We hire out machines to hotels, conference centres and research labs, and they keep asking for the same thing: a humanoid on wheels, with two arms and five-fingered hands, that can serve guests by day and run experiments at night. I want to build 150 a year. Hire units get shoved into vans, knocked by luggage and patched up overnight by one technician. An arm has to come off as a unit, and the outer covers have to come off with the robot standing where it is.

It should serve over a 1.1 m bar and also pick a cup off a 450 mm coffee table. It must slide along the bar without turning away from the guest, pass a 600 mm gap with its arms down, and keep up with a slow walker at 3 km/h. Payload is 5 kg in each hand. It runs 3 hours on a charge from a 48 V battery, which is what our chargers give, and one person changes the battery in five minutes with hand tools. For the van it gets down to 1.3 m or less, and it weighs no more than 90 kg. No loose cables outside. People will touch it, so it halts when somebody touches its chest or arms, and nothing in it may trap a finger unnoticed. The stop button is the standard 22 mm type from our spares shelf. When it's hit, the robot mustn't tip over or drop what it holds, and with the power gone it has to stay put on a 1 in 12 ramp.

Keep the build cost under 60,000 euros. We have machining, an assembly hall and an electronics bench. Around us there are foundries, moulders, printers, sheet metal and composite shops, rubber and extrusion firms, board makers, and the usual motor, gear and bearing suppliers, who also make specials.

The designer's answer:

**Getting from the coffee table to the bar**

The two working heights decide the layout. At a 1.1 m bar I want the shoulders well above the top, so I put them at 1365 mm. For the coffee table and the van they must come down by nearly half a metre. A telescopic lift is the obvious answer. But folded, the hip has to sit about 508 mm above the floor, and the chassis top is at 32, which leaves 476 mm for a lift that needs 484 of stroke plus overlap. It would need two stages, and it couldn't move the hip fore and aft to balance a load. So I take a folding column: ankle, knee and waist pitch, 367 and 322 mm apart. With the ankle at 85 degrees and the knee at -140, the upright robot is 1140 mm high. Bowed 60 degrees from there, the shoulders are 710 mm up and just past the base's nose, and the arms hang down to the table.

Above the pitch axis come waist roll and yaw, then a three-axis neck. Each arm has seven axes, so the elbow can move aside while the hand holds a cup level. The hand has 22: four in each finger, five in the thumb, and one that turns the little finger inward.

**Staying upright**

Two driven wheels with castors would be cheaper, but they have to turn before they can go along the bar. I use four steered hub-motor wheels, 356 apart across and 384 along. The base is 495 wide over its corner pods. The front lip's nose is 117 ahead of the front axles, where a 1 in 12 ramp has risen nearly 10 mm, so the lip is 13 mm off the floor; at 9 it would scrape.

My mass estimate is 40 kg for the base and 40 above it, plus 10 kg of payload. With both loaded arms straight out to one side, the weight lies about 115 mm off the middle, against 178 to the wheels. At 0.7 m height that is about 5 degrees from tipping. This settles the chassis: 12 mm mild steel, 167,000 mm² x 12 x 7.85e-6 = 15.7 kg, right at the floor. Aluminium would take 10 kg out of the lowest place and leave about 3.5 degrees. Steel is also the cheaper plate. The controller refuses any pose with less than 8 degrees in hand.

**What each joint has to carry**

I use link estimates of 2.6, 2.4 and 1.6 kg for shoulder, upper arm and forearm, and 1.3 kg for a hand. Shoulder, elbow and wrist pass by less than a tenth on these guesses, so before release the arm must be weighed, and must hold its load until the drives are warm. A joint that falls short needs a stronger drive.

- Shoulder pitch and roll: 5 kg at 661 mm is 32 N m and the arm itself about 20, so 52 against 56 rated and 110 peak.
- Elbow, and shoulder yaw with the elbow bent: 5 kg at 363 mm is 18 N m, with forearm and hand about 24, against 26 rated.
- Wrist: 5 kg at 115 mm plus the hand is about 7 N m, against 7.5.
- Waist pitch: trunk level and both loaded arms stretched ahead, about 230 N m against 280.
- Ankle: with the weight right over the front wheels it carries about 220 N m, so the robot tips before a 280 N m drive gives way. The folded knee needs about 106.
- Waist roll: both loaded arms out to one side need 104 N m, over the 85 rated. The robot must turn on its wheels instead. Waist yaw lifts nothing while the trunk is upright; it has 56. Bowed 60 degrees, the same arms would load it with 104 x 0.87 = 90 N m, so there too the wheels must do the turning.
- Neck: 2 kg at 100 mm is 2 N m, against 7.5.
- Wheels: a 1 in 12 ramp takes 90 x 9.81 / 12 = 74 N, or 0.8 N m a wheel, against 4. Steering scrub is about 1 N m, against 6.
- Fingers: with a 5 kg handle in four hooked fingers, 12.3 N at 50 mm is 0.6 N m at the knuckle, against 0.8.

The strong joints come in three sizes of one design: a frameless 48 V motor, a hollow strain-wave gear, a spring-applied brake, two encoders and a round driver. The largest gives 2.35 N m x 160 x 0.75 = 282 N m. A gear in its own housing inside ours would make the limbs fatter, so the gear's circular spline is its case, and long screws clamp it and the flange of a turned 6061 housing to the link. A second bearing in the far cheek shares the tilting moment at the column, waist roll, shoulder roll and elbow. Waist yaw carries the whole upper body, so it gets an 80 mm crossed-roller ring.

Neck and wrist use bought 38 mm actuators. The wrist axes meet in one point, and the pitch actuator fills it. A roll actuator behind that would reach about 60 mm from the centre, where the forearm is only 36 deep. So it sits 90 mm further up and works through a crank and two rods.

The yokes, spines and arm plates are milled from 7075. At 110 N m I estimate 290 MPa at the shoulder yoke's root, still to be tested, and 6061 would be at its yield there. Blocks that mainly hold drives are 6061.

**Covers for 150 a year**

The base cover is the largest piece, and a mould for it would hurt the cost target. I vacuum form it in ABS, and the rear panel comes off the same tool. The shells of shank, thigh and chest and the four pods are moulded in PC-ABS; they take the knocks and will be reordered. They have draft, and partings that follow their faces. Small covers are printed, most in nylon powder and some in resin, which needs no tools and lets them close in halves round finished joints. The knee drum is split too, as the shank's arms would hold a whole one captive: its rear half comes off with the knee straight, its front half with the knee bent. The thumb shells are open toward the palm, so that they can be prised off their glue backwards; closed ones would be captive between the thumb's joints. Both arms share all their pieces except the shoulder cups and the hands' covers, and one flat palm serves either hand.

**Hands on it, and the stop**

Tactile skins lie flush on the chest's front, the upper arms and the forearms. The hollow where the shank folds into the thigh would trap a finger, so its roof is a safety mat, and the lower rear corners of the thigh covers are soft contact flaps.

The 22 mm button has a channel of a safety relay on each of its two contacts. Cutting power at once would slam the brakes of arms and column shut while they are still moving. So the drives brake on a ramp, the wheels at 1 m/s² at most, and after 1.5 s the motor rail opens and the brakes close. The fingers have no brakes. They keep a holding feed from the logic supply.

**Wires**

Power and data run up through the hollow joints, from driver to driver, to a hub in the chest. Waist yaw and shoulder yaw have free lengths that twist, and shoulder pitch and wrist yaw have service coils. A steering joint has no such room: 170 degrees over its 42 mm actuator would be 4000 degrees a metre. Each gets a capsule slip ring.

Computer, stereo and wrist cameras, two lidars, battery, contactor and converters are bought.

**Building and mending it**

Wheel units and electronics go on the chassis, then the column, waist and chest frame. Each arm is built on the bench, slides between the chest plates and is held by four M5 screws. To exchange one, the technician takes off the chest shell and the back shell, then unplugs the arm and undoes those four. The rubber neck sleeve is glued to the back shell and slit in front, so it opens round the neck and comes along; a closed one would have to be peeled off and glued again. The base cover is open at the back, so it lifts and slides off forwards past the standing column. The battery goes in last, through the deck.

**Check**

- 600 mm gap: met, 495 over the pods.
- Folded height: met, 1140 mm.
- Mass: about 80 kg by estimate; to be weighed.
- Bar and coffee table: met by geometry. At the bar the palm reaches nearly 200 mm past the base's nose before the robot bows.
- Sideways travel: met, it takes 90 degrees of steering and the wheels have 170 each way. Speed: met, 1500 degrees/s on an 84 mm wheel is 1.1 m/s, or 4 km/h.
- 5 kg in each hand: not yet shown close in, where a level forearm leaves elbow and wrist those thin margins; missed at full stretch to the side, where the controller refuses the pose. Would it do if the robot turned to face such a load and held it closer?
- 3 hours at 48 V: 960 Wh / 300 W = 3.2 h. The margin is thin and the mean draw is an estimate; to be tested. Once the battery has lost 7% of its capacity it falls short, so a larger one must be specified.
- Battery change: two hatch screws and four battery screws; five minutes to be tested.
- Arm off as a unit: met, four M5 screws hold it.
- Knocks from vans and luggage: not shown; the covers need impact tests, the resin ones first. Overnight repair by one technician has to be timed.
- Covers off with the robot standing: missed for the thigh liner, which the hip holds captive; it must come apart in halves. Missed at the base too, where screws enter from below with less than 20 mm to the floor; no hand fits there, so they must enter from above or the side.
- No loose cables outside: met, though flat cables show in the gaps of the wrist and finger joints.
- Halt on touch: to be tested on the chest's front, upper arms and forearms; missed on the back, shoulders, elbows, wrists and backs of the hands, which have no skin. These covers need it too.
- Finger traps: the knee is watched, trip forces to be tested; missed at the ankle, where the shank folds down over the deck, and at the joints of waist, neck, arms and fingers, whose gaps have no contact sensor either. The deck needs a mat like the knee's, and the other gaps soft sleeves that open down one side, or contact edges, which may cost some travel.
- Stop: 22 mm button fits; braking without tipping to be tested. So is the grip on 5 kg, for which the holding feed gives each hand 24 V x 1.5 A = 36 W; if that is too little, the feed must grow. The grip is lost if the battery itself fails. A buffer battery, still to be sized, must then feed the hands until someone takes the load.
- Ramp with the power gone: met on an even ramp, where four 1 N m brakes hold 95 N against 74. Missed with one wheel off the ground: with the weight in the middle, the wheel diagonally opposite carries next to nothing, and the other two hold only 48. The brakes must grow to 1.8 N m, for which the hub's maker must find room; then two hold 86. If the power fails at speed, four brake at up to 171 / 80 = 2.1 m/s², so at walking pace the controller asks for 13 degrees in hand, not 8; to be tested. With less, the robot creeps at 0.3 m/s, which can lift its weight by only 5 mm, where tipping from 8 degrees takes 7.
- Cost: not costed; quotes must settle it before release. The formed cover and panel, steel chassis, printed small covers and shared arm pieces serve it.

Other weak spots: wrist roll shrinks as the wrist pitches. The column gears and finger drives are specials, with the lead times that brings.

**Trapped fingers, dropped trays, runaway wheels**

The model that follows has none of the changes asked for above. The guarded gaps, wider skin, buffer battery and stronger wheel brakes hold up its release; the covers must be settled before moulds are ordered.

design.py (build123d, millimetres) builds the pieces and their assembly, and ends with product, the parts list, where each made piece names the folder of its shop programs. Its other words: bodies: what moves as one, the first standing still; joins: how the copies of a body hold; joints: a tree, each at 0 in the pose drawn; loops: pins that close a linkage; couples: gears, screws, belts and cables; rolls: how it runs on the floor; cables: drawn only; order: each copy with the way it comes from, and how far; show: about six seconds of the product at work; along: threaded on before the wire is fixed; prop: only held or worked on; yearly: how many are made in a year; spec: the ratings, loads, sizes and flows of such a product; drives: what moves each axis; tools: tool points with their payload. Part 1 of 6:

FILE: design.py
"""A humanoid with two seven-axis arms, two 22-axis hands and a folding column on four steered wheels.

Each link is drawn upright about its own joint: z up, the front toward -y, its left toward +x.
"""
import math
from bisect import bisect
from collections import defaultdict
from contextlib import contextmanager
from functools import cache
from itertools import accumulate
from typing import NamedTuple

from build123d import *


# ---------------------------------------------------------------- skeleton
BASE_Y = 12  # the middle between the wheels, from that of the footprint
ANKLE = (0, 106, 303)
KNEE = (0, -18, 367)  # from the ankle
HIP = (0, -8, 322)  # from the knee
WAIST_RISE = 108  # hip to the roll axis
SHOULDER_X, SHOULDER_Y, SHOULDER_Z = 165, 18, 265  # from the roll axis
NECK_Z = 422
ELBOW = (0, -16, -298)  # from the shoulder
FOREARM_SEAM, FOREARM = 62, 248  # from the elbow
WRIST_Z = FOREARM_SEAM - FOREARM
KNUCKLE_Z = -142  # from the wrist centre
KNUCKLE, PROXIMAL, MIDDLE, DISTAL, METACARPAL = 17, 33, 27, 27, 54
FINGER_PITCH = 21
TRACK, WHEELBASE, WHEEL, TYRE_WIDTH = 356, 384, 84, 32

RANGE = {"steering": (-170, 170), "ankle": (0, 85), "knee": (-140, 0), "waist pitch": (-30, 120), "waist roll": (-30, 30), "waist yaw": (-180, 180),
         "neck yaw": (-90, 90), "neck pitch": (-30, 60), "neck roll": (-30, 30),
         "shoulder pitch": (-90, 170), "shoulder roll": (-120, 20), "shoulder yaw": (-60, 240), "elbow": (-10, 130),
         "wrist yaw": (-90, 150), "wrist roll": (-50, 50), "wrist pitch": (-60, 90),
         "knuckle": (-10, 90), "spread": (-20, 20), "middle joint": (0, 90), "end joint": (0, 90),
         "opposition": (0, 90), "reach": (0, 90), "cupping": (0, 15)}

POSE = {"waist pitch": 34, "waist roll": -2, "waist yaw": -5, "neck pitch": 10,
        "right shoulder pitch": 40, "right shoulder roll": -2, "right shoulder yaw": -29, "right elbow": 63,
        "right wrist yaw": 9, "right wrist roll": -3, "right wrist pitch": 3,
        "left shoulder pitch": 50, "left shoulder roll": -2, "left shoulder yaw": 8, "left elbow": 45,
        "left wrist yaw": 68.4, "left wrist roll": 7, "left wrist pitch": -38}
GRASP = {"right": {"index": (24, 11, 80, 50), "middle": (33, 11, 88, 55), "ring": (33, 11, 88, 55), "little": (28, 11, 88, 55), "thumb": (44, 59, 19, -18, 2)},
         "left": {**dict.fromkeys(("index", "middle", "ring", "little"), (29, 0, 0, 0)), "thumb": (68, 23, 50, 4, 23)}}

# ---------------------------------------------------------------- covers
WALL, LIMB_WALL, SEAM, BOND, GROOVE = 2.5, 2.0, 0.5, 0.1, 0.7  # SEAM between covers, BOND round glued inserts, GROOVE: depth of panel lines
# The tactile skin is the outside of chest, upper arms and forearms: a touch squeezes it against the shell, in whose recess it lies flush. Its tail passes a hole
FILM, TAIL_HOLE = 0.8, 3
RECESS = FILM + BOND
ARM_WALL, CHEST_WALL = RECESS + 1.7, RECESS + WALL
BOSS, POST, BOSS_FLOOR = 10, 6, 3
DRAFT, SLIGHT = math.tan(math.radians(1.2)), math.tan(math.radians(0.7))  # of moulded walls; of their bosses, ribs and edges
SHUT_OFF = math.tan(math.radians(3))  # the lean of an opening's edge where cavity and core shut on each other
COVE = 1.2  # fillet in the inside corners of mouldings

# ---------------------------------------------------------------- fits
FIT, PRESS, PIN_PRESS = 0.04, 0.03, 0.025  # play and interference on a diameter; the interference is twice the tolerance of a reamed seat
BEARING_PRESS, JOURNAL_PRESS = 0.01, 0.005  # of ball bearings, k5 and N7; of their journals under 10
DOWEL_PLAY = 0.02  # h8 in H7
SLOT_PLAY = 0.12  # of a milled slot over the nominal width of a bought part's flats
LEAD_IN, EASE = 0.5, 0.3  # chamfers of seats and of small edges


# ---------------------------------------------------------------- modelling helpers
X, Y, Z = Vector(1, 0, 0), Vector(0, 1, 0), Vector(0, 0, 1)
FAR = 400
SIDES = (-1, 1)  # right, left


def across(axis, at):
    """The sketch plane square to an axis: "x" draws in (y, z), "y" in (x, z), "z" in (x, y)."""
    return {"x": Plane((at, 0, 0), Y, X), "y": Plane((0, at, 0), X, -Y), "z": Plane((0, 0, at), X, Z)}[axis]


def polar(radius, degrees):
    return radius * math.cos(math.radians(degrees)), radius * math.sin(math.radians(degrees))


def circle_of(diameter, count, first=0):
    return [polar(diameter / 2, first + 360 * k / count) for k in range(count)]


def grid_of(us, vs):
    return [(u, v) for u in us for v in vs]


def outline(*corners):
    """A sketch through corners (u, v) or (u, v, radius)."""
    points, marks = [Vector(*c[:2]) for c in corners], []
    for k, (p, corner) in enumerate(zip(points, corners)):
        a, b = (points[k - 1] - p).normalized(), (points[(k + 1) % len(points)] - p).normalized()
        radius, half = corner[2] if len(corner) > 2 else 0, math.acos(a.dot(b)) / 2
        run = radius / math.tan(half)
        marks.append((p + a * run, p + (a + b).normalized() * (radius / math.sin(half) - radius), p + b * run))
    edges = []
    for (start, middle, end), following in zip(marks, marks[1:] + marks[:1]):
        if (end - start).length > 1e-6:
            edges.append(Edge.make_three_point_arc(start, middle, end))
        if (following[0] - end).length > 1e-6:
            edges.append(Edge.make_line(end, following[0]))
    return Face(Wire(edges))


def oblong(u0, u1, v0, v1, radius=0):
    return outline((u0, v0, radius), (u1, v0, radius), (u1, v1, radius), (u0, v1, radius))


def disc(diameter, u=0, v=0):
    return Face(Wire(Edge.make_circle(diameter / 2, Plane((u, v, 0)))))


def belt(*circles):
    """A sketch wrapped anticlockwise round circles (u, v, radius); a negative radius is a hollow."""
    normals = []
    for (u0, v0, r0), (u1, v1, r1) in zip(circles, circles[1:] + circles[:1]):
        normals.append(math.degrees(math.atan2(v1 - v0, u1 - u0) - math.acos((r0 - r1) / math.hypot(u1 - u0, v1 - v0))))
    on = lambda c, angle: Vector(c[0], c[1]) + Vector(*polar(c[2], angle))
    edges = []
    for k, c in enumerate(circles):
        enter, leave = normals[k - 1], normals[k]
        sweep = (leave - enter) % 360 if c[2] > 0 else -((enter - leave) % 360)
        if c[2] and 0.01 < abs(sweep) < 359.99:
            edges.append(Edge.make_three_point_arc(on(c, enter), on(c, enter + sweep / 2), on(c, leave)))
        edges.append(Edge.make_line(on(c, leave), on(circles[(k + 1) % len(circles)], leave)))
    return Face(Wire(edges))


def slab(sketch, axis, a, b):
    """A sketch extruded along an axis from a to b."""
    return Solid.extrude(across(axis, a) * sketch, {"x": X, "y": Y, "z": Z}[axis] * (b - a))


def block(x0, x1, y0, y1, z0, z1):
    return slab(oblong(x0, x1, y0, y1), "z", z0, z1)


def rod(diameter, start, way, length):
    return Solid.make_cylinder(diameter / 2, length, Plane(Vector(start), z_dir=Vector(way)))


def cone(diameter, start, way, length, taper=SLIGHT):
    """A rod that widens along its way."""
    return Solid.make_cone(diameter / 2, diameter / 2 + taper * length, length, Plane(Vector(start), z_dir=Vector(way))) if taper else rod(diameter, start, way, length)


def tapered(sketch, axis, a, b, more=0.0):
    """A sketch that has its size, and more, at a, and narrows by its draft toward b."""
    rims = [sketch.outer_wire().offset_2d(by, Kind.INTERSECTION) if by else sketch.outer_wire() for by in (more, more - SLIGHT * abs(b - a))]
    return Solid.make_loft([across(axis, at) * rim for at, rim in zip((a, b), rims)], True)


def turned(corners, axis="z"):
    """Corners (radius, place along the axis) revolved."""
    plane = {"z": Plane.XZ, "x": Plane((0, 0, 0), -Z, -Y), "y": Plane.XY}[axis]
    return Solid.revolve(plane * outline(*corners), 360, {"x": Axis.X, "y": Axis.Y, "z": Axis.Z}[axis])


def bore(diameter, start, way, length, both=False, c=LEAD_IN):
    """A seat with a lead-in at its mouth, or at both ends."""
    r = diameter / 2
    far = [(r, length - c), (r + c, length)] if both else [(r, length)]
    return Plane(Vector(start), z_dir=Vector(way)).location * turned([(0, 0), (r + c, 0), (r, c), *far, (0, length)])


def sleeve(outer, inner, z0, z1, c=EASE):
    """A ring with broken edges."""
    a, b = inner / 2, outer / 2
    return turned([(a + c, z0), (b - c, z0), (b, z0 + c), (b, z1 - c), (b - c, z1), (a + c, z1), (a, z1 - c), (a, z0 + c)])


def cut(*tools):
    add(list(tools), mode=Mode.SUBTRACT, clean=False)


def keep(region):
    add(region, mode=Mode.INTERSECT, clean=False)


def flip(shape, plane=Plane.YZ):
    return shape.mirror(plane)


def pair(shape, plane=Plane.YZ):
    return [shape, shape.mirror(plane)]


# ---------------------------------------------------------------- sculpted bodies
class Half(NamedTuple):
    """A moulded half: the way that its cavity is drawn, and where its parting lies at height 0 and how that leans."""
    pull: Vector
    parting: float
    lean: float = 0

    def at(self, z):
        return self.parting + self.lean * z

    def depth(self, x, y, z):
        return self.pull.X * (x - self.at(z)) + self.pull.Y * (y - self.at(z))

    def behind(self, more=SEAM / 2):
        """All on the other side of its rim."""
        sign, axis = sum(self.pull), "x" if self.pull.Y else "y"
        rim = [(self.at(z) + sign * more, z) for z in (-FAR, 2 * FAR)]
        return slab(outline(*rim, (-sign * FAR, 2 * FAR), (-sign * FAR, -FAR)), axis, -FAR, FAR)

    def mouth(self, radius, y, z):
        """A round opening across the rim, seen along x: it widens toward the parting."""
        return belt((y, z, radius), (y - 60 * self.pull.Y, z, radius + 60 * SHUT_OFF))


def row(z, half, front, back, full=2.5, tilt=0, flare=0, bias=0):
    """A section, symmetric in x. full: 2 an ellipse, 6 nearly square; (face, flank) or (front face, front flank, rear face, rear flank).
    tilt: its rise toward the rear, per cent. flare: how far it swells over the wheels. bias: how far behind its middle it is widest."""
    full = full if isinstance(full, tuple) else (full,)
    return (z, half, front, back, *(full * 4)[:4], bias, flare, tilt)


def rounded(last, depth, edge, least=0.16):
    """Rows that close a body beyond its last row: a barrel about x over depth (signed), its sides drawn in by edge."""
    z, half, front, back, *rest = last
    middle, rows = (front + back) / 2, []
    for degrees in (15, 30, 45, 58, 70, math.degrees(math.acos(least))):
        f, s = polar(1, degrees)
        rows.append((z + depth * s, half - edge * (1 - f), middle + (front - middle) * f, middle + (back - middle) * f, *rest))
    return rows


def even(rows, count):
    """Rows at even steps on curves through the given ones that never overshoot them."""
    steps = [math.hypot(b[0] - a[0], max(abs(v - u) for u, v in zip(a[1:4], b[1:4]))) ** 0.8 for a, b in zip(rows, rows[1:])]
    rates = [[(v - u) / h for u, v in zip(a, b)] for a, b, h in zip(rows, rows[1:], steps)]
    slopes = [rates[0], *([2 * p * q / (p + q) if p * q > 0 else 0 for p, q in zip(a, b)] for a, b in zip(rates, rates[1:])), rates[-1]]
    out = []
    for i in range(count):
        s, k = i * sum(steps) / (count - 1), 0
        while k < len(steps) - 1 and s > steps[k]:
            s, k = s - steps[k], k + 1
        t, h = s / steps[k], steps[k]
        out.append([(1 + 2 * t) * (1 - t) ** 2 * a + t * (1 - t) ** 2 * h * p + t * t * (3 - 2 * t) * b + t * t * (t - 1) * h * q
                    for a, b, p, q in zip(rows[k], rows[k + 1], slopes[k], slopes[k + 1])])
    return out


def quadrant(half, deep, face, flank, count):
    """Points of a quarter section from the middle of its face to its flank, closer where it turns."""
    fine = [(half * math.sin(t) ** (2 / face), deep * abs(math.cos(t)) ** (2 / flank)) for t in (math.pi / 4 * (1 - math.cos(math.pi * k / 120)) for k in range(121))]
    fine[-1] = (half, 0)
    lengths = [math.dist(a, b) for a, b in zip(fine, fine[1:])]
    turns = [0, *(math.atan2(a[1] - b[1], b[0] - a[0]) for a, b in zip(fine, fine[2:])), math.pi / 2]
    run = [s / sum(lengths) + 0.25 * t for s, t in zip([0, *accumulate(lengths)], turns)]
    spots = [(min(bisect(run, s := run[-1] * k / count), 120), s) for k in range(count + 1)]
    return [tuple(a + (b - a) * (s - run[i - 1]) / (run[i] - run[i - 1]) for a, b in zip(fine[i - 1], fine[i])) for i, s in spots]


def section(z, half, front, back, front_face, front_flank, rear_face, rear_flank, bias, flare, count, mould):
    """Points (x, y) round a row. A moulded half is widest at its parting, and leans in from there."""
    middle = mould.at(z) if mould and mould.pull.Y else (front + back) / 2 + bias
    left = [(x, middle + y) for x, y in quadrant(half, back - middle, rear_face, rear_flank, count)]
    left += [(x, middle - y) for x, y in quadrant(half, middle - front, front_face, front_flank, count)[-2::-1]]
    left = [(x * (1 + flare / half * math.exp(-((abs(y) - WHEELBASE / 2) / 75) ** 2)), y) for x, y in left]
    points = left + [(-x, y) for x, y in left[-2:0:-1]]
    lean = lambda x, y: DRAFT * mould.depth(x, y, z)
    return points if not mould else [(x - lean(x, y) * x / half, y) if mould.pull.Y else (x, y - lean(x, y) * (y - middle) / (back - middle)) for x, y in points]


def body(rows, wall=0.0, ends=(0, 0), rings=18, count=6, mould=None):
    """A smooth solid lofted upward through rows. With wall: the room inside it; ends moves its lower and upper face inward (an open end takes -1)."""
    rows = even(sorted(rows), rings)
    low, high = rows[0][0], rows[-1][0]

    def raised(r, x, y, by=0):
        draft = DRAFT * mould.depth(x, y, r[0]) * (low + high - 2 * r[0]) / (high - low) if mould else 0
        return Vector(x, y, r[0] + y * r[-1] / 100 + draft + by)

    grid, wires = [[raised(r, *p) for p in section(*r[:-1], count, mould)] for r in rows], []
    for i, (ring, r) in enumerate(zip(grid, rows)):
        points = []
        for j, p in enumerate(ring):
            normal = (grid[min(i + 1, rings - 1)][j] - grid[max(i - 1, 0)][j]).cross(ring[(j + 1) % len(ring)] - ring[j - 1]).normalized()
            q = p - normal * wall
            points.append(raised(r, q.X, q.Y, ends[0] if i == 0 else -ends[1]) if i in (0, rings - 1) else q)
        wires.append(Wire(Edge.make_spline(points, periodic=True, parameters=list(range(len(points) + 1)))))
    return Solid.make_loft(wires)


def hollow(rows, wall, ends, outside=(), inside=(), **fineness):
    """The wall of a body. outside: what is cut away; inside: what stays solid in its room (bosses, and the walls of those cuts)."""
    room = body(rows, wall, ends, **fineness)
    return body(rows, **fineness).cut(room.cut(*inside) if inside else room, *outside)


def run_out(room, length):
    """Carries a room straight on from its lower end."""
    return Solid.extrude(room.faces().sort_by(Axis.Z)[0], -Z * length)


def coved(room, *ribs, radius=COVE):
    """What ribs and bosses leave of a moulding's room, rounded along their roots."""
    return [part.fillet(radius, new_edges(room, *ribs, combined=part)) for part in room.cut(*ribs).solids()]


def panel_lines(rows, *shapes, **fineness):
    """What shapes take from a body's surface, GROOVE deep."""
    return Compound(list(shapes)).cut(body(rows, GROOVE, (-1, -1), **fineness))


def skin(rows, region, **fineness):
    """The outermost layer of a body, within a region."""
    return (body(rows, **fineness) & region).cut(body(rows, FILM, (-1, -1), **fineness))


def skin_recess(rows, region, **fineness):
    return region.cut(body(rows, RECESS, (-1, -1), **fineness))


def frame_line(u0, u1, v0, v1, radius, width=0.8):
    return oblong(u0, u1, v0, v1, radius).cut(oblong(u0 + width, u1 - width, v0 + width, v1 - width, radius - width)).face()


# ---------------------------------------------------------------- screws
# Cap screws are of class 12.9 and button screws of 10.9; every screw in metal is set with threadlocker.
PITCH = {2: 0.4, 2.5: 0.45, 3: 0.5, 4: 0.7, 5: 0.8, 6: 1.0, 8: 1.25, 10: 1.5}
CLEARANCE = {2: 2.4, 2.2: 2.6, 2.5: 2.9, 2.9: 3.4, 3: 3.4, 4: 4.5, 5: 5.5, 6: 6.6, 8: 9, 10: 11}
COUNTERBORE = {2: 4.4, 2.2: 5, 2.5: 5.2, 2.9: 6.5, 3: 6.5, 4: 8.2, 5: 10, 6: 11, 8: 15, 10: 18}
HEADS = {"Cap": {2: (3.8, 2), 2.5: (4.5, 2.5), 3: (5.5, 3), 4: (7, 4), 5: (8.5, 5), 6: (10, 6), 8: (13, 8), 10: (16, 10)},
         "Button": {3: (5.7, 1.65), 4: (7.6, 2.2), 5: (9.5, 2.75), 6: (10.5, 3.3), 8: (14, 4.4)}, "Tapping": {2.2: (4.2, 1.8), 2.9: (5.5, 2.4)}, "Wafer": {2: (6.5, 0.8)}}
SET_SCREW = 3  # length
PILOT = {"PA12": 0.77, "PC-ABS": 0.85, "ABS": 0.85, "resin": 0.85}  # of a tapping screw's diameter


class Screws(NamedTuple):
    """A pattern of like screws. seats: where the heads bear; way: head to tip; grip: what they clamp; sunk: depth of the counterbore; taper: its draft."""
    kind: str
    d: float
    length: float
    grip: float
    seats: list
    way: Vector
    sunk: float
    taper: float = 0

    @property
    def name(self):
        return f"{self.kind} screw {'M' * (self.kind != 'Tapping')}{self.d:g}x{self.length:g}"

    def moved(self, place):
        return self._replace(seats=[(place * Pos(p)).position for p in self.seats], way=(place * Pos(self.way)).position - place.position)

    def mirrored(self):
        return self._replace(seats=[Vector(-p.X, p.Y, p.Z) for p in self.seats], way=Vector(-self.way.X, self.way.Y, self.way.Z))

    def clearance(self):
        holes = [rod(CLEARANCE[self.d], p, self.way, self.grip) for p in self.seats]
        return holes + [cone(COUNTERBORE[self.d], p, -self.way, self.sunk, self.taper) for p in self.seats if self.sunk]

    def depth(self):
        return self.length - self.grip + (1.5 if self.kind == "Tapping" else math.ceil(4 * PITCH[self.d]))

    def tapped(self, depth=None, material="PA12"):
        return [rod(round(PILOT[material] * self.d, 1) if self.kind == "Tapping" else self.d, p + self.way * self.grip, self.way, depth or self.depth()) for p in self.seats]

    def threads(self, depth=None):
        return [{"male": False, "d": self.d, "pitch": PITCH[self.d], "from": list(p + self.way * self.grip), "to": list(p + self.way * (self.grip + (depth or self.depth())))} for p in self.seats]

    def bosses(self, diameter=BOSS):
        """Columns from the clamped face back to the cover's wall."""
        return [cone(diameter, p + self.way * self.grip, -self.way, 150, self.taper) for p in self.seats]

    def posts(self, diameter=POST):
        """Columns from the clamped face on to the other half's wall."""
        return [cone(diameter, p + self.way * self.grip, self.way, 150, self.taper) for p in self.seats]

    def columns(self, diameter=BOSS):
        """Both, in one, for a printed cover."""
        return [rod(diameter, p - self.way * 150, self.way, 300) for p in self.seats]

    def pads(self, diameter):
        """Bridge the seam between two columns, so that the screws come tight."""
        return [rod(diameter, p + self.way * (self.grip - SEAM - 1), self.way, SEAM + 1) for p in self.seats]

    def drafted(self):
        return self._replace(taper=SLIGHT)


def screws(kind, d, length, way, face, points, grip, sunk=0):
    """Screws that point along way ("+x", "-z", ...) and enter their thread at face."""
    sign, axis = int(way[0] + "1"), way[1]
    seats = [across(axis, face - sign * grip).from_local_coords(p) for p in points]
    return Screws(kind, d, length, grip, seats, {"x": X, "y": Y, "z": Z}[axis] * sign, sunk)


def cover_screws(way, face, points, d=3, length=8):
    """Sunk in a cover's bosses, into the frame"""
    return screws("Cap", d, length, way, face, points, BOSS_FLOOR, 150)


def seam_screws(way, face, points, d=2.9, length=9.5):
    """Sunk in one half of a cover, into the other half's bosses"""
    return screws("Tapping", d, length, way, face, points, BOSS_FLOOR, 150)


def clear(*patterns):
    cut(*(hole for s in patterns for hole in s.clearance()))


def tap(*patterns, depth=None, material="PA12"):
    cut(*(hole for s in patterns for hole in s.tapped(depth, material)))


def make_screw(kind, d, length):
    head, high = HEADS[kind][d]
    crown = [(head / 2, 0.9 * high), (0.45 * head, high)] if kind in ("Cap", "Wafer") else [(head / 2, 0.2 * high), (0.45 * head, 0.5 * high), (0.27 * head, high)]
    tip = [(0.1 * d, -length), (d / 2, 0.8 * d - length)] if kind == "Tapping" else [(0.38 * d, -length), (d / 2, 0.12 * d - length)]
    with BuildPart() as screw:
        with BuildSketch(Plane.XZ):
            Polygon((0, -length), *tip, (d / 2, 0), (head / 2, 0), *crown, (0, high), align=None)
        revolve(axis=Axis.Z)
        with BuildSketch(Plane.XY.offset(high)):
            RegularPolygon(d * (0.45 if kind == "Cap" else 0.33), 6)
        extrude(amount=-0.55 * high, mode=Mode.SUBTRACT)
    return screw.part


def set_screws(way, face, points):
    """Flush with the face, onto a flat."""
    return screws("Set", 2, SET_SCREW, way, face, points, 0)


def make_set_screw(d, length):
    with BuildPart() as screw:
        with BuildSketch(Plane.XZ):
            Polygon((0, -length), (0.38 * d, -length), (d / 2, 0.12 * d - length), (d / 2, 0), (0, 0), align=None)
        revolve(axis=Axis.Z)
        with BuildSketch():
            RegularPolygon(0.26 * d, 6)
        extrude(amount=-0.58 * d, mode=Mode.SUBTRACT)
    return screw.part


class Dowel(NamedTuple):
    """An h8 pin across a joint face, set in reamed holes with retaining compound
    middle, way: its place; between: the thickness of a part that it passes through on the way."""
    d: float
    length: float
    middle: Vector
    way: Vector
    between: float = 0

    name = property(lambda p: f"Dowel {p.d:g}x{p.length:g}")

    def moved(self, place):
        return self._replace(middle=(place * Pos(self.middle)).position, way=(place * Pos(self.way)).position - place.position)

    def seat(self, sense, depth=None):
        """Its hole in the part that lies along its way (1) or against it (-1)."""
        way = self.way * sense
        return bore(self.d, self.middle + way * self.between / 2, way, depth or (self.length - self.between) / 2 + 1.5, c=EASE)

    def drilled(self, sense):
        """A blind seat that ends in the drill's point."""
        way, r, depth = self.way * sense, self.d / 2, self.length / 2 + 1
        return Plane(self.middle, z_dir=way).location * turned([(0, 0), (r + EASE, 0), (r, EASE), (r, depth), (0, depth + 0.6 * r)])

    def passage(self):
        return rod(self.d, self.middle - self.way * self.between / 2, self.way, self.between)


def make_dowel(d, length):
    r, c = (d - DOWEL_PLAY) / 2, d / 10
    with BuildPart() as pin:
        with BuildSketch(Plane.XZ):
            Polygon((0, 0), (r - c, 0), (r, c), (r, length - c), (r - c, length), (0, length), align=None)
        revolve(axis=Axis.Z)
    return pin.part


def facing(origin, out, socket):
    """The place of a drive: its output looks along out, its socket along socket."""
    return Plane(origin, Vector(socket).cross(Vector(out)), Vector(out)).location


# ---------------------------------------------------------------- joint modules
class Module(NamedTuple):
    """A hollow strain-wave joint. Its output face lies at z = 0, all else below; its socket looks toward +y."""
    label: str
    case: float  # reducer: diameter, length
    case_length: float
    flange: float  # housing: thickness of its flange, diameter behind it
    barrel: float
    output: float  # output flange: diameter, length, pilot, bolt circle, thread
    output_length: float
    pilot: float
    output_circle: float
    output_thread: float
    mount: tuple  # bolt circle, count, thread, screw length
    tube: float
    bearing: str
    stator: tuple  # outside, bore, length
    brake: tuple  # diameter, length, thread, screw length
    lid: tuple  # length, thread, screw length
    plug: tuple  # width and height of each of the two plugs, power and signal, which pass the tube one behind the other
    wire: float  # the motor's lead: three phases and the thermistor in one sleeve
    dowels: tuple  # the case's: diameter, length, angle; the output's: diameter, length
    gear: tuple  # diameter of the flexspline's cup, width of the wave generator's bearing
    neck: tuple = ()  # a slimmer length of the case, round the output bearing: diameter, length

    journal = property(lambda m: BEARINGS[m.bearing][0])
    width = property(lambda m: BEARINGS[m.bearing][2])
    nose = property(lambda m: PROUD + sum(m.neck[1:]))
    front = property(lambda m: -m.case_length)
    teeth = property(lambda m: m.front + GEAR_BACK + EASE)
    hub = property(lambda m: m.journal + 5)
    seat = property(lambda m: m.front - m.flange)
    wall = property(lambda m: m.front - m.stator[2] - 2)
    brake_face = property(lambda m: m.wall - m.width - 1)
    rear = property(lambda m: m.brake_face - m.brake[1])
    end = property(lambda m: m.rear - m.lid[0])
    idler = property(lambda m: m.end - 0.5)
    board = property(lambda m: m.rear - 4)
    shroud = property(lambda m: (2 * m.plug[0] + 3 * SHROUD_WALL, m.plug[1] + 3))
    socket = property(lambda m: Vector(0, m.brake[0] / 2 + 0.2, m.board - 0.8))
    bush = property(lambda m: math.ceil(m.wire + 1.2))
    lead_circle = property(lambda m: m.brake[0] - m.bush - 1)
    lead = property(lambda m: polar(m.lead_circle / 2, 210))
    disc = property(lambda m: m.lead_circle - m.bush - 1)
    spigot = property(lambda m: m.barrel - 3)


# Bearings: bore, outside, width, inner ring
BEARINGS = {"MR148": (8, 14, 4, 9.8), "688": (8, 16, 5, 10.6), "6802": (15, 24, 5, 17.9), "6803": (17, 26, 5, 19.9), "6805": (25, 37, 7, 28.8), "6809": (45, 58, 7, 49), "RA8008": (80, 96, 8, 86)}
# Each gear's circular spline is its case: the covers leave no room for a housing round it. The far cheek's bearing shares the tilting moment.
# Arm and shoulder have the flat sizes 20 and 25, whose cups are 10 and 13 long; the column has the full-length size 32, with a cup of 42 behind its output bearing.
ARM = Module("Arm", 68, 21, 3, 54, 50, 8.5, 20, 36, 4, (61, 6, 3, 25), 10, "6802", (50, 30, 13), (38, 7, 2, 16), (10.5, 2.5, 12), (5.5, 3.5), 3.6, (3, 12, 60, 4, 10), (51, 5.2))
SHOULDER = Module("Shoulder", 80, 25, 3, 66, 60, 9.5, 24, 46, 4, (73, 8, 3, 30), 12, "6803", (60, 34, 16), (50, 10, 2, 20), (10.5, 2.5, 12), (7.5, 4), 3.6, (4, 14, 90, 5, 10), (63.5, 6.4))
COLUMN = Module("Column", 110, 58, 5, 92, 76, 14, 30, 60, 8, (101, 12, 4, 40), 18, "6805", (85, 52, 32), (72, 13, 3, 25), (12.5, 3, 16), (10.5, 5.5), 5, (5, 18, 90, 8, 16), (82, 13), (92, 24))
PILOT_HEIGHT, PCB, SHAFT_FLAT, SHROUD_WALL = 1.5, 1.6, 0.7, 1
GEAR_SPIGOT, SPIGOT, LID_FLOOR = 2, 3, 2.5  # length of the housing's spigots in reducer and lid
LID_PLAY = 0.1  # of the spigot in the lid's milled recess
PROUD, GEAR_BACK, INPUT_BOSS = 1, 3, 3.5  # how far a reducer's output stands out of its case; its rear wall; the boss for its input bearing, inside the cup
THIRDS = 30  # first of three screws


def bearing_seat(bearing):
    return round(BEARINGS[bearing][1] - BEARING_PRESS, 2)


def mount_screws(m):
    circle, count, d, length = m.mount
    return screws("Cap", d, length, "-z", m.seat, circle_of(circle, count, 180 / count), -m.seat - m.nose - d - 1, d + 1)


def output_screws(m, kind="Cap", length=10, grip=3.5, sunk=4.5):
    return screws(kind, m.output_thread, length, "-z", 0, circle_of(m.output_circle, 6), grip, sunk)


def case_dowel(m):
    """Clocks the module in its link, and shares the torque with the screws."""
    d, length, angle = m.dowels[:3]
    return Dowel(d, length, Vector(*polar(m.mount[0] / 2, angle), m.front - m.flange / 2), Z, m.flange)


def output_dowel(m):
    return Dowel(*m.dowels[3:], Vector(0, m.output_circle / 2, 0), Z)


def brake_screws(m):
    return screws("Cap", m.brake[2], m.brake[3], "+z", m.brake_face, circle_of(m.brake[0] - 6, 3, THIRDS), m.brake_face - m.board + PCB)


def lid_screws(m):
    return screws("Cap", m.lid[1], m.lid[2], "+z", m.rear, circle_of((m.barrel + m.brake[0]) / 2, 3, THIRDS), m.lid[0] - m.lid[1] - 0.5, m.lid[1] + 0.5)


def ring_seat(m, place, thickness):
    """Bores, taps and reams a link for a module's housing."""
    depth = thickness if thickness < 15 else None
    cut(place * bore(m.barrel, (0, 0, m.seat), -Z, thickness, True), case_dowel(m).moved(place).seat(-1, depth))
    tap(mount_screws(m).moved(place), depth=depth)


def make_inner_ring(bearing):
    shaft, _, width, ring = BEARINGS[bearing]
    with BuildPart() as inner:
        add(sleeve(ring, shaft, 0, width, 0.2))
    return inner.part


def make_outer_ring(bearing):
    _, outside, width, ring = BEARINGS[bearing]
    r, gap, o, c = ring / 2 + 0.05, (outside + ring) / 4, outside / 2, EASE
    with BuildPart() as outer:
        add(turned([(gap, 0), (o - c, 0), (o, c), (o, width - c), (o - c, width), (gap, width), (gap, width - c), (r, width - c), (r, c), (gap, c)]))
    return outer.part


def housing(m):
    """Motor housing: a spigot for the reducer and the stator's bore in front, the bearing's wall, the brake's bore and a spigot for the lid behind."""
    r, stator, brake, c = (m.barrel - FIT) / 2, m.stator[0] / 2, m.brake[0] / 2, LEAD_IN
    seat, lip, spigot, top = bearing_seat(m.bearing) / 2, BEARINGS[m.bearing][1] / 2 - 1.5, (m.spigot - LID_PLAY) / 2, m.front + GEAR_SPIGOT
    with BuildPart() as part:
        with BuildSketch(Plane.XZ):
            add(outline((stator + c, top), (r - EASE, top), (r, top - EASE), (r, m.front), (m.case / 2, m.front), (m.case / 2, m.seat), (r, m.seat), (r, m.rear + SPIGOT + 1), (r - c, m.rear + SPIGOT + 1 - c),
                        (spigot, m.rear + SPIGOT + 1 - c), (spigot, m.rear + EASE), (spigot - EASE, m.rear), (brake + c, m.rear), (brake, m.rear + c),
                        (brake, m.brake_face), (lip, m.brake_face), (lip, m.wall - m.width), (seat, m.wall - m.width), (seat, m.wall - c), (seat + c, m.wall),
                        (stator - 2, m.wall), (stator - 2, m.wall + 1), (stator, m.wall + 1), (stator, top - c)))
        revolve(axis=Axis.Z)
        clear(mount_screws(m)._replace(sunk=0))
        tap(brake_screws(m), depth=m.width + 1)
        tap(lid_screws(m))
        cut(rod(m.bush, (*m.lead, m.wall), -Z, m.width + 1), case_dowel(m).passage())
    return part.part


def shaft_flats(m, less=0.0):
    """What is milled from the rotor shaft's ends, to key the wave generator and the brake disc."""
    return [block(m.journal / 2 - SHAFT_FLAT + less, m.journal, -12, 12, *ends) for ends in ((m.teeth + 1, 0), (m.rear - 8, m.brake_face - 0.5))]


def rotor_shaft(m):
    """Hollow, with two journals: the wave generator slides onto the front one, as far as the shoulder; the brake disc floats on the rear one."""
    way, j, seat, c = m.tube / 2 + 0.5, (m.journal + BEARING_PRESS) / 2, (m.hub - FIT) / 2, LEAD_IN
    top, bottom = -m.output_length - 0.5, m.rear - 1.8
    with BuildPart() as part:
        with BuildSketch(Plane.XZ):
            add(outline((way, top), (j - c, top), (j, top - c), (j, m.teeth), (seat - EASE, m.teeth), (seat, m.teeth - EASE), (seat, m.wall), (j, m.wall), (j, bottom + c), (j - c, bottom), (way, bottom)))
        revolve(axis=Axis.Z)
        cut(*shaft_flats(m))
    return part.part


def cable_tube(m):
    """Turns with the output, shields the harness and carries the output's encoder ring."""
    with BuildPart() as part:
        with BuildSketch(Plane.XY.offset(-2)):
            Circle(m.tube / 2)
            Circle(m.tube / 2 - 1, mode=Mode.SUBTRACT)
        extrude(amount=m.rear - 1.3)
    return part.part


def socket_notch(m):
    half, high = (size / 2 + EASE for size in m.shroud)
    return slab(oblong(-half, half, m.brake[0] / 2 - 9, m.barrel / 2 + 6, 3.2), "z", m.socket.Z - high, m.rear + SPIGOT)


def lid(m, idler=None):
    """Closes the driver's room, with a notch for its socket. Its rim is centred on the housing, and its journal runs in the far cheek's bearing."""
    journal, _, width, _ = BEARINGS[idler or m.bearing]
    r, rim, room, j, c = m.barrel / 2 - 0.2, m.spigot / 2, m.brake[0] / 2 + 0.5, (journal + BEARING_PRESS) / 2, LEAD_IN
    way, top, floor = m.tube / 2 - 1, m.rear + SPIGOT, m.end + LID_FLOOR
    with BuildPart() as part:
        with BuildSketch(Plane.XZ):
            add(outline((way + c, floor), (room, floor), (room, m.rear), (rim, m.rear), (rim, top - EASE), (rim + EASE, top), (r, top), (r, m.end + c), (r - c, m.end), (j + 1, m.end), (j + 1, m.idler),
                        (j, m.idler), (j, m.idler - width + c), (j - c, m.idler - width), (way + c, m.idler - width), (way, m.idler - width + c), (way, floor - c)))
        revolve(axis=Axis.Z)
        clear(lid_screws(m))
        cut(socket_notch(m))
    return part.part


def reducer_case(m):
    """Circular spline, outer race of the crossed-roller bearing, and a lip seal at each end."""
    pilot, spigot, r, room, seal = m.barrel / 2, m.stator[0] / 2 - EASE, m.output / 2 + 0.2, m.gear[0] / 2 + 0.2, m.hub / 2 + 0.1
    neck = [(m.neck[0] / 2, -PROUD), (m.neck[0] / 2, -m.nose)] if m.neck else []
    groove, floor, race = m.front + GEAR_SPIGOT + EASE, m.front + GEAR_BACK, 0.7 - m.output_length
    with BuildPart() as part:
        add(turned([(r, -PROUD), *neck, (m.case / 2, -m.nose), (m.case / 2, m.front), (pilot, m.front), (pilot, groove), (spigot, groove), (spigot, m.front),
                    (seal, m.front), (seal, floor), (room, floor), (room, race), (r, race)]))
        s = mount_screws(m)
        cut(*(rod(CLEARANCE[s.d], (p.X, p.Y, 0), -Z, m.case_length) for p in s.seats), *(rod(HEADS["Cap"][s.d][0] + 0.4, p, Z, s.sunk) for p in s.seats), case_dowel(m).seat(1))
    return part.part


def flexspline(m):
    """Output flange with the inner race, the toothed cup, and in it the boss of the input bearing."""
    r, cup, way, back = m.output / 2, m.gear[0] / 2, (m.tube + FIT) / 2, -m.output_length
    seat, pilot = (m.hub + FIT) / 2, (m.pilot - FIT) / 2
    with BuildPart() as part:
        add(turned([(way + 1.5, PILOT_HEIGHT), (pilot - EASE, PILOT_HEIGHT), (pilot, PILOT_HEIGHT - EASE), (pilot, 0), (r, 0), (r, back + 0.5), (cup, back + 0.5), (cup, m.teeth), (cup - 1, m.teeth), (cup - 1, back),
                    (seat + 4, back), (seat + 4, back - INPUT_BOSS), (seat, back - INPUT_BOSS), (seat, back), (way, back), (way, -2), (way - 1, -2), (way - 1, -1.5)]))
        tap(output_screws(m), depth=m.output_length - 0.5)
        cut(output_dowel(m).seat(-1))
    return part.part


def wave_generator(m):
    """Its hub has a flat in the bore; it runs in the reducer's input bearing, and so carries the front of the rotor shaft."""
    cup, width = m.gear
    with BuildPart() as part:
        add([rod(cup - 2.2, (0, 0, m.teeth), Z, width), rod(m.hub, (0, 0, m.teeth), Z, -m.output_length - m.teeth - 0.5)])
        cut(rod(m.journal + FIT, (0, 0, m.teeth), Z, m.case_length).cut(*shaft_flats(m, FIT / 2)))
    return part.part


def stator(m):
    outside, inside, length = m.stator
    with BuildPart() as part:
        add(sleeve(outside - FIT, inside, m.wall + 1, m.wall + 1 + length))
    return part.part


def lead_bush(m):
    with BuildPart() as part:
        add(sleeve(m.bush - FIT, m.wire + 0.2, 0, m.width + 1, 0.1))
    return part.part


def rotor(m):
    with BuildPart() as part:
        add(sleeve(m.stator[1] - 1, m.hub, m.wall + 2.5, m.front - 2.5))
    return part.part


def brake_body(m):
    """Coil, springs and armature, with a room in which the disc floats between both friction faces."""
    r, hub, room, middle = (m.brake[0] - FIT) / 2, m.journal / 2 + 0.5, m.disc / 2 + 0.5, m.brake_face - 2.5
    with BuildPart() as part:
        add(turned([(hub, m.brake_face), (r - EASE, m.brake_face), (r, m.brake_face - EASE), (r, m.rear), (hub, m.rear), (hub, middle - 1.2), (room, middle - 1.2), (room, middle + 1.2), (hub, middle + 1.2)]))
        clear(brake_screws(m))
        cut(rod(m.wire + 0.3, (*m.lead, m.brake_face), -Z, m.brake[1]))
    return part.part


def brake_disc(m):
    with BuildPart() as part:
        with BuildSketch(Plane.XY.offset(m.brake_face - 1.5)):
            Circle(m.disc / 2)
        extrude(amount=-2)
        cut(rod(m.journal + FIT, (0, 0, m.rear), Z, m.brake[1]).cut(*shaft_flats(m, FIT / 2)))
    return part.part


def motor_encoder_ring(m):
    with BuildPart() as part:
        add(sleeve(m.journal + 10, m.journal + FIT, m.rear - 1.8, m.rear - 0.3))
    return part.part


def output_encoder_ring(m):
    with BuildPart() as part:
        add(sleeve(m.tube + 8, m.tube + FIT, m.rear - 3.3, m.rear - 2.1))
    return part.part


def driver(m, hollow=False):
    """Round servo drive on three posts, with two keyed sockets side by side in a shroud that reaches through the lid. Its harness is soldered to bus bars that run on to the sockets,
    is potted in the middle boss, and is drawn out through the tube, plugs first, as the driver goes on. A hollow one lets a loose harness pass, and is fed by its sockets."""
    r, back, (half, high), (wide, tall) = m.brake[0] / 2, m.board - PCB, (size / 2 for size in m.shroud), m.plug
    socket = oblong(SHROUD_WALL / 2, SHROUD_WALL / 2 + wide, m.socket.Z - tall / 2, m.socket.Z + tall / 2, 1)
    with BuildPart() as part:
        with BuildSketch(Plane.XY.offset(back)):
            Circle(r)
        extrude(amount=PCB)
        add([rod(2 * m.brake[2] + 0.5, (p.X, p.Y, m.board), Z, m.rear - m.board) for p in brake_screws(m).seats])
        add(block(-half, half, r - 5, m.barrel, m.socket.Z - high, m.socket.Z + high) & rod(m.barrel - 1, (0, 0, m.end), Z, m.lid[0]))
        cut(slab(oblong(0.75 - half, half - 0.75, m.socket.Z - high + 0.75, m.socket.Z + high - 0.75, 1), "y", m.socket.Y, m.barrel), *pair(slab(socket, "y", r - 4.5, m.socket.Y)))
        with BuildSketch(Plane.XY.offset(back)):
            with PolarLocations(r * 0.55, 6):
                Rectangle(r / 4, r / 4)
        extrude(amount=-1.5)
        add(rod(m.tube - (2 if hollow else 3), (0, 0, back), Z, PCB + 4), mode=Mode.SUBTRACT if hollow else Mode.ADD)
        clear(brake_screws(m))
    return part.part


def make_arm_housing():
    return housing(ARM)


def make_shoulder_housing():
    return housing(SHOULDER)


def make_column_housing():
    return housing(COLUMN)


def make_arm_rotor_shaft():
    return rotor_shaft(ARM)


def make_shoulder_rotor_shaft():
    return rotor_shaft(SHOULDER)


def make_column_rotor_shaft():
    return rotor_shaft(COLUMN)


def make_arm_cable_tube():
    return cable_tube(ARM)


def make_shoulder_cable_tube():
    return cable_tube(SHOULDER)


def make_column_cable_tube():
    return cable_tube(COLUMN)


def make_arm_lid():
    return lid(ARM)


def make_shoulder_lid():
    return lid(SHOULDER)


def make_column_lid():
    return lid(COLUMN)


def make_waist_roll_lid():
    return lid(SHOULDER, WAIST_FORK.bearing)


# ---------------------------------------------------------------- bought actuators
SMALL, SMALL_LENGTH, SMALL_OUTPUT, SMALL_PILOT, SMALL_BORE = 38, 36, 32, 12, 7  # wrist and neck
SMALL_OUTPUT_HOLES, SMALL_REAR_HOLES = circle_of(26, 4, 45), circle_of(28, 4, 45)
STEER, STEER_FACE, STEER_LENGTH, STEER_OUTPUT, STEER_OUTPUT_LENGTH, STEER_PILOT = 62, -9, 42, 40, 18, 16
STEER_OUTPUT_SCREWS = screws("Cap", 4, 10, "-z", 0, circle_of(28, 4, 45), 3.5, 4.5)
STEER_MOUNT_SCREWS = screws("Cap", 4, 10, "-z", STEER_FACE, circle_of(52, 4, 45), 3.5, 4.5)
# A capsule slip ring in each steering actuator's fixed bore takes the hub motor's leads across the joint
SLIP_RING, SLIP_RING_LENGTH, SLIP_RING_SEAT, SLIP_FLANGE, SLIP_FLANGE_T = 12.4, 25, 12.5, 24, 2
SLIP_ROTOR, SLIP_SHAFT, SLIP_SHAFT_LENGTH, SLIP_SLEEVE_PRESS = 6.5, 5, 5, 0.2  # the actuator's output turns its shaft by a rubber sleeve, which is tight on both
SLIP_RING_SCREWS = screws("Cap", 2.5, 6, "+z", -STEER_LENGTH, circle_of(18, 3), SLIP_FLANGE_T)


def small_output_screws(plate):
    return screws("Button", 3, 8, "-z", 0, SMALL_OUTPUT_HOLES, 3, plate - 3)


def small_rear_screws(plate, grip=3, length=8):
    return screws("Button", 3, length, "+z", -SMALL_LENGTH, SMALL_REAR_HOLES, grip, plate - grip)


def hollow_output(diameter, pilot, length, pattern):
    with BuildPart() as part:
        add(turned([(SMALL_BORE / 2, PILOT_HEIGHT), ((pilot - FIT) / 2 - EASE, PILOT_HEIGHT), ((pilot - FIT) / 2, PILOT_HEIGHT - EASE), ((pilot - FIT) / 2, 0), (diameter / 2, 0), (diameter / 2, -length), (SMALL_BORE / 2, -length)]))
        tap(pattern, depth=7.5)
    return part.part


def hollow_case(diameter, length, face, output, output_length, pattern):
    r = output / 2 + 0.1
    with BuildPart() as part:
        add(turned([(r, face), (diameter / 2, face), (diameter / 2, EASE - length), (diameter / 2 - EASE, -length), (SMALL_BORE / 2, -length), (SMALL_BORE / 2, -output_length - 0.1), (r, -output_length - 0.1)]))
        tap(pattern, depth=7.5)
    return part.part


def make_small_actuator_case():
    return hollow_case(SMALL - FIT, SMALL_LENGTH, -1, SMALL_OUTPUT, 9, small_rear_screws(3))


def make_small_actuator_output():
    return hollow_output(SMALL_OUTPUT, SMALL_PILOT, 9, small_output_screws(3))


def make_steering_actuator_case():
    with BuildPart() as case:
        add(hollow_case(STEER, STEER_LENGTH, STEER_FACE, STEER_OUTPUT, STEER_OUTPUT_LENGTH, STEER_MOUNT_SCREWS))
        cut(bore(SLIP_RING_SEAT, (0, 0, -STEER_LENGTH), Z, STEER_LENGTH - STEER_OUTPUT_LENGTH))
        tap(SLIP_RING_SCREWS)
    return case.part


def make_steering_actuator_output():
    with BuildPart() as output:
        add(hollow_output(STEER_OUTPUT, STEER_PILOT, STEER_OUTPUT_LENGTH, STEER_OUTPUT_SCREWS))
        cut(bore(SMALL_BORE, (0, 0, -STEER_OUTPUT_LENGTH), Z, SLIP_SHAFT_LENGTH))
    return output.part


def make_slip_ring_stator():
    """Its flange lies on the back of the steering actuator."""
    with BuildPart() as stator:
        with BuildSketch(Plane.XY.offset(-STEER_LENGTH)):
            Circle(SLIP_FLANGE / 2)
        extrude(amount=-SLIP_FLANGE_T)
        with BuildSketch(Plane.XY.offset(-STEER_LENGTH)):
            Circle(SLIP_RING / 2)
            Circle(SLIP_ROTOR / 2 + 0.1, mode=Mode.SUBTRACT)
        extrude(amount=SLIP_RING_LENGTH - SLIP_FLANGE_T)
        chamfer(stator.edges().group_by(Axis.Z)[-1], EASE)
        clear(SLIP_RING_SCREWS)
    return stator.part


def make_slip_ring_rotor():
    """Its leads leave the end of its shaft, whose shoulder keeps the sleeve off the stator."""
    with BuildPart() as rotor:
        with BuildSketch(Plane.XY.offset(-STEER_OUTPUT_LENGTH)):
            Circle(SLIP_ROTOR / 2)
        extrude(amount=SLIP_FLANGE_T - SLIP_RING_LENGTH)
        with BuildSketch(Plane.XY.offset(-STEER_OUTPUT_LENGTH)):
            Circle(SLIP_SHAFT / 2)
        extrude(amount=SLIP_SHAFT_LENGTH)
        chamfer(rotor.edges().group_by(Axis.Z)[-1], EASE)
    return rotor.part

def make_slip_ring_sleeve():
    with BuildPart() as tube:
        with BuildSketch(Plane.XY.offset(-STEER_OUTPUT_LENGTH)):
            Circle((SMALL_BORE + SLIP_SLEEVE_PRESS) / 2)
            Circle((SLIP_SHAFT - SLIP_SLEEVE_PRESS) / 2, mode=Mode.SUBTRACT)
        extrude(amount=SLIP_SHAFT_LENGTH)
    return tube.part


# ---------------------------------------------------------------- base
CHASSIS_Z, CHASSIS_T, CHASSIS_EDGE = 20, 12, 0.5  # height, thickness, and the chamfer round its outline
DECK_Z = CHASSIS_Z + CHASSIS_T
CHASSIS_HALF, CHASSIS_WAIST, CHASSIS_END, CHASSIS_BAY = 198, 124, 258, 132
COVER_WALL, COVER_RIM, COVER_TOP, COVER_TILT = 3.1, 22, 205, 17
COVER_HALF, COVER_BACK = 211.7, 284.5  # flats beside the arches and behind, which it lies on while it is trimmed
BASE_ROWS = [row(COVER_RIM, 211, -289, 286, (3.8, 20), 0, 10), row(70, 209, -286, 283.5, (3.8, 20), 0, 10), row(112, 205.5, -283, 280.5, (3.9, 18), 0, 11.5), row(143, 197.5, -275, 274, (4.4, 15), 0, 17),
             row(163, 179, -259, 250, (5, 11), 2.2, 22), row(183, 151, -244, 227, (6, 8), 8.8, 2), row(198, 134, -231, 217, (7, 7), 14.4), row(COVER_TOP, 117, -215, 202, (7, 7), COVER_TILT)]
RECESS_ROWS = [row(172, 78, -82, 18, 5, 2), row(181, 92, -108, 33, 6, 7), row(197, 102, -123, 47, 7, 13.5), row(203, 106, -128, 54, 7, 16.2), row(COVER_TOP, 110, -133, 60, 7, COVER_TILT),
               row(COVER_TOP + 3, 121, -146, 73, 7, COVER_TILT)]
HATCH_HALF, HATCH_ENDS, HATCH_CORNER = 112, (-135, 62), 32  # the recess lifts out, to reach battery and fuses
POD_X, POD_RIM, POD_REACH = 200, 20, 47.5
ARCH = [(-76, 0), (-72, 108, 30), (-48, 153, 45), (48, 153, 45), (72, 108, 30), (76, 0)]
POD_ROWS = [row(z, reach, -half, half, full) for z, reach, half, full in ((POD_RIM, POD_REACH, 74, 2.8), (60, 47, 72.5, 2.8), (100, 45, 69, 2.7), (125, 40, 60, 2.6), (142, 30, 45, 2.4), (151, 12, 18, 2.2))]
POD_TONGUE = [(166, -130.4, 3), (POD_X + SEAM / 2, -130.8), (234.5, -132.6), (225.5, -124), (214, -119.8), (POD_X + SEAM / 2, -118.8), (166, -119.4, 3)]
POD_SIDE, POD_PLACE = Half(X, 0), Pos(POD_X, -WHEELBASE / 2)
SKIRT_TOP, SKIRT_BOTTOM = 57, 10
LIP_HALF, LIP_NOSE, LIP_END, LIP_BOTTOM, LIP_TOP, SLOT_TOP, SLOT_BACK = 161, 309, 276, 13, 50, 80, 262
LIP_STEP = (135, 293, 1.5)  # a crescent on the lip's top: half width, nose, height
LIGHT_X, LIGHT_Y, LIGHT, STATUS_PANEL, RESET = 32, -234, (13, 5), (100, 22), (22, 13)
POD_LINE, BEAD = 48, 1.5  # BEAD: how far the rims of pods and lidar slot stand out of the cover
# The cover is open from the hatch to its back, so that it lifts and slides off past the standing column; a panel closes that way
REAR_HALF, REAR_NECK, REAR_STEP = 87.5, 69, ANKLE[1] - 25.5
BUTTON = facing((-140.5, 92, 204.5), (-0.78, -0.08, 0.62), Y)
BUTTON_THREAD, BUTTON_HOLE, BUTTON_GRIP = 22, 22.5, 5.3  # IEC 60947-5-1, size 22
CHEEK_IN, CHEEK_T, CHEEK_EYE, CHEEK_FRONT, CHEEK_BACK = 70, 12, 40, -24, 54
HOOD = [(71, 62, 46, (-52, 48), (-30, 108)), (87, 60, 44, (-49, 48), (-30, 110)), (103, 47, 34, (-24, 50), (-22, 106))]  # x, top, its radius; front and back at the top and at the foot
STEER_Z, MOUNT_T, FORK_GAP, FORK_ARM, AXLE, AXLE_FLATS = 96, 8, 38, 9, 22, 8  # inside the pods
HUB_STATOR, HUB_STACK, HUB_AIR_GAP = 68, 26, 0.5  # a wheel's motor drives it directly: diameter and length of its stator
MOUNT_TOP = STEER_Z - STEER_FACE
MOUNT_EARS, MOUNT_EAR, POD_SHELF, FORK_SWEEP = grid_of([32], (-48, 48)), 6, 3.2, 76  # a pod's two shelves slide over the wheel mount's ears
MOTOR_WAY, MOTOR_WAY_FLOOR, MOTOR_WAY_Z = 6.5, 1.5, 9.5  # the groove for a hub motor's leads, outside its fork; they leave the axle's shoulder at that height
CORNERS = [(sx, sy) for sy in SIDES for sx in SIDES]

CHEEK_FOOT_SCREWS = screws("Cap", 6, 30, "+z", DECK_Z, [(-CHEEK_IN - CHEEK_T / 2, ANKLE[1] + v) for v in (-17, -4, 34, 47)], CHASSIS_T)
CHEEK_DOWELS = [Dowel(8, 20, Vector(side * (CHEEK_IN + CHEEK_T / 2), ANKLE[1] + 15, DECK_Z), Z) for side in SIDES]
WHEEL_MOUNT_SCREWS = screws("Cap", 6, 25, "+z", DECK_Z, grid_of([-62], (-20, 20)), CHASSIS_T)
SHELF_SCREWS = screws("Button", 4, 8, "+z", MOUNT_TOP - MOUNT_T, MOUNT_EARS, 2, 1)
AXLE_SCREWS = [screws("Button", 6, 12, way, sign * (FORK_GAP / 2 + FORK_ARM - 0.5), [(0, 0)], 0.5) for way, sign in (("+x", -1), ("-x", 1))]
SKIRT_SCREWS = screws("Cap", 4, 10, "+z", CHASSIS_Z, grid_of([190], (-60, 60)), 3)
LIP_SCREWS = screws("Cap", 4, 10, "+z", CHASSIS_Z, grid_of((-90, 90), [-248]), 3)
POSTS = {"Front": grid_of((-70, 70), [-196]), "Rear": grid_of((-100, 100), [164])}  # under the cover
PANEL_POSTS = grid_of((-36, 36), [164])
POST_SCREWS, PANEL_POST_SCREWS = (screws("Tapping", 2.9, 19, "+z", DECK_Z, points, CHASSIS_T) for points in (POSTS["Front"] + POSTS["Rear"], PANEL_POSTS))
COVER_POST, PANEL_FOOT, PANEL_FOOT_END, PANEL_LEAN = 16, 8, 282.5, 5  # diameters of the rods; where a foot meets the rear panel, and its lean there in per cent
REAR_PANEL_SCREWS = screws("Button", 3, 30, "-y", CHASSIS_END, grid_of((-40, 40), [DECK_Z - 5]), COVER_BACK - EASE - CHASSIS_END)
# Units on the chassis: middle, width, length, height, and whether their two ears lie along x
UNITS = {"Battery": (0, -46, 160, 140, 120, True), "Lidar": (0, -234, 90, 44, 44, True), "Contactor": (-30, 90, 40, 44, 50, False), "Converter": (160, -48, 60, 100, 26, False),
         "Braking resistor": (160, 68, 40, 70, 20, False), "Base controller": (30, 98, 56, 64, 40, False), "Switch panel": (91, 243, 38, 28, 46, True),
         "Safety relay": (0, 191, 76, 30, 45, True)}
BATTERY_TOP = DECK_Z + UNITS["Battery"][4]
HATCH_PADS, HATCH_SCREWS = grid_of((-50, 50), [4]), cover_screws("-z", BATTERY_TOP, grid_of((-50, 50), [-70]), 4, 10)
POWER_BOARD, POWER_BOARD_AT, POWER_BOARD_HOLES, BOARD_POST = (70, 150), (-156, 0), grid_of((-30, 30), (-70, 0, 70)), 10
POWER_PLUGS = {"supply": (-20, 50), "trunk": (20, 50), "wheels": (22, 16), "resistor": (22, -16), "24 V": (22, -48), "stop": (0, 68), "front steering": (-22, -48), "rear steering": (-22, -16)}
LOGIC_PLUG, PEG_HOLE, PEG_PLACES = (24, 38), 3, grid_of((-6.2, 6.2), [-3.2])  # the trunk's 24 V header, a two-pole Mega-Fit, and the holes for its pegs


def wheel_place(sx, sy):
    return Pos(sx * TRACK / 2, sy * WHEELBASE / 2) * Rot(0, 0, 90 - 90 * sx)


def unit_screws(name):
    x, y, width, length, _, along_x = UNITS[name]
    ears = grid_of((x - width / 2 - 6, x + width / 2 + 6), (y - 45, y + 45) if name == "Battery" else [y]) if along_x else grid_of([x], (y - length / 2 - 6, y + length / 2 + 6))
    return screws("Cap", 4, 10, "-z", DECK_Z, ears, 3)


def pod_screws(sx, sy):
    return screws("Button", 4, 10, "+z", CHASSIS_Z, [(sx * (CHASSIS_HALF - d), sy * (CHASSIS_BAY - 7)) for d in (8, 24)], WALL, 1)


def board_post_places():
    return [Pos(POWER_BOARD_AT[0] + u, POWER_BOARD_AT[1] + v, DECK_Z) for u, v in POWER_BOARD_HOLES]


def make_chassis():
    quarter = [(CHASSIS_HALF, CHASSIS_BAY, 4), (CHASSIS_WAIST, CHASSIS_BAY, 20), (CHASSIS_WAIST, CHASSIS_END, 8)]
    half = [(x, -y, r) for x, y, r in quarter[::-1]] + quarter
    turn = Rot(0, 0, 180)
    with BuildPart() as chassis:
        with BuildSketch(Plane.XY.offset(CHASSIS_Z)):
            add(outline(*half, *[(-x, -y, r) for x, y, r in half]))
        extrude(amount=CHASSIS_T)
        chamfer(chassis.edges().filter_by(Plane.XY), CHASSIS_EDGE)
        clear(CHEEK_FOOT_SCREWS, CHEEK_FOOT_SCREWS.mirrored(), POST_SCREWS, PANEL_POST_SCREWS, *(WHEEL_MOUNT_SCREWS.moved(wheel_place(*c)) for c in CORNERS))
        tap(SKIRT_SCREWS, SKIRT_SCREWS.moved(turn), LIP_SCREWS, unit_screws("Lidar").moved(turn), *map(unit_screws, UNITS), *(pod_screws(*c) for c in CORNERS), depth=CHASSIS_T)
        tap(REAR_PANEL_SCREWS)
        cut(*(rod(3, p.position, -Z, CHASSIS_T) for p in board_post_places()), *(pin.seat(-1, CHASSIS_T) for pin in CHEEK_DOWELS))
    return chassis.part


STEERING = facing((0, 0, STEER_Z), -Z, Y)
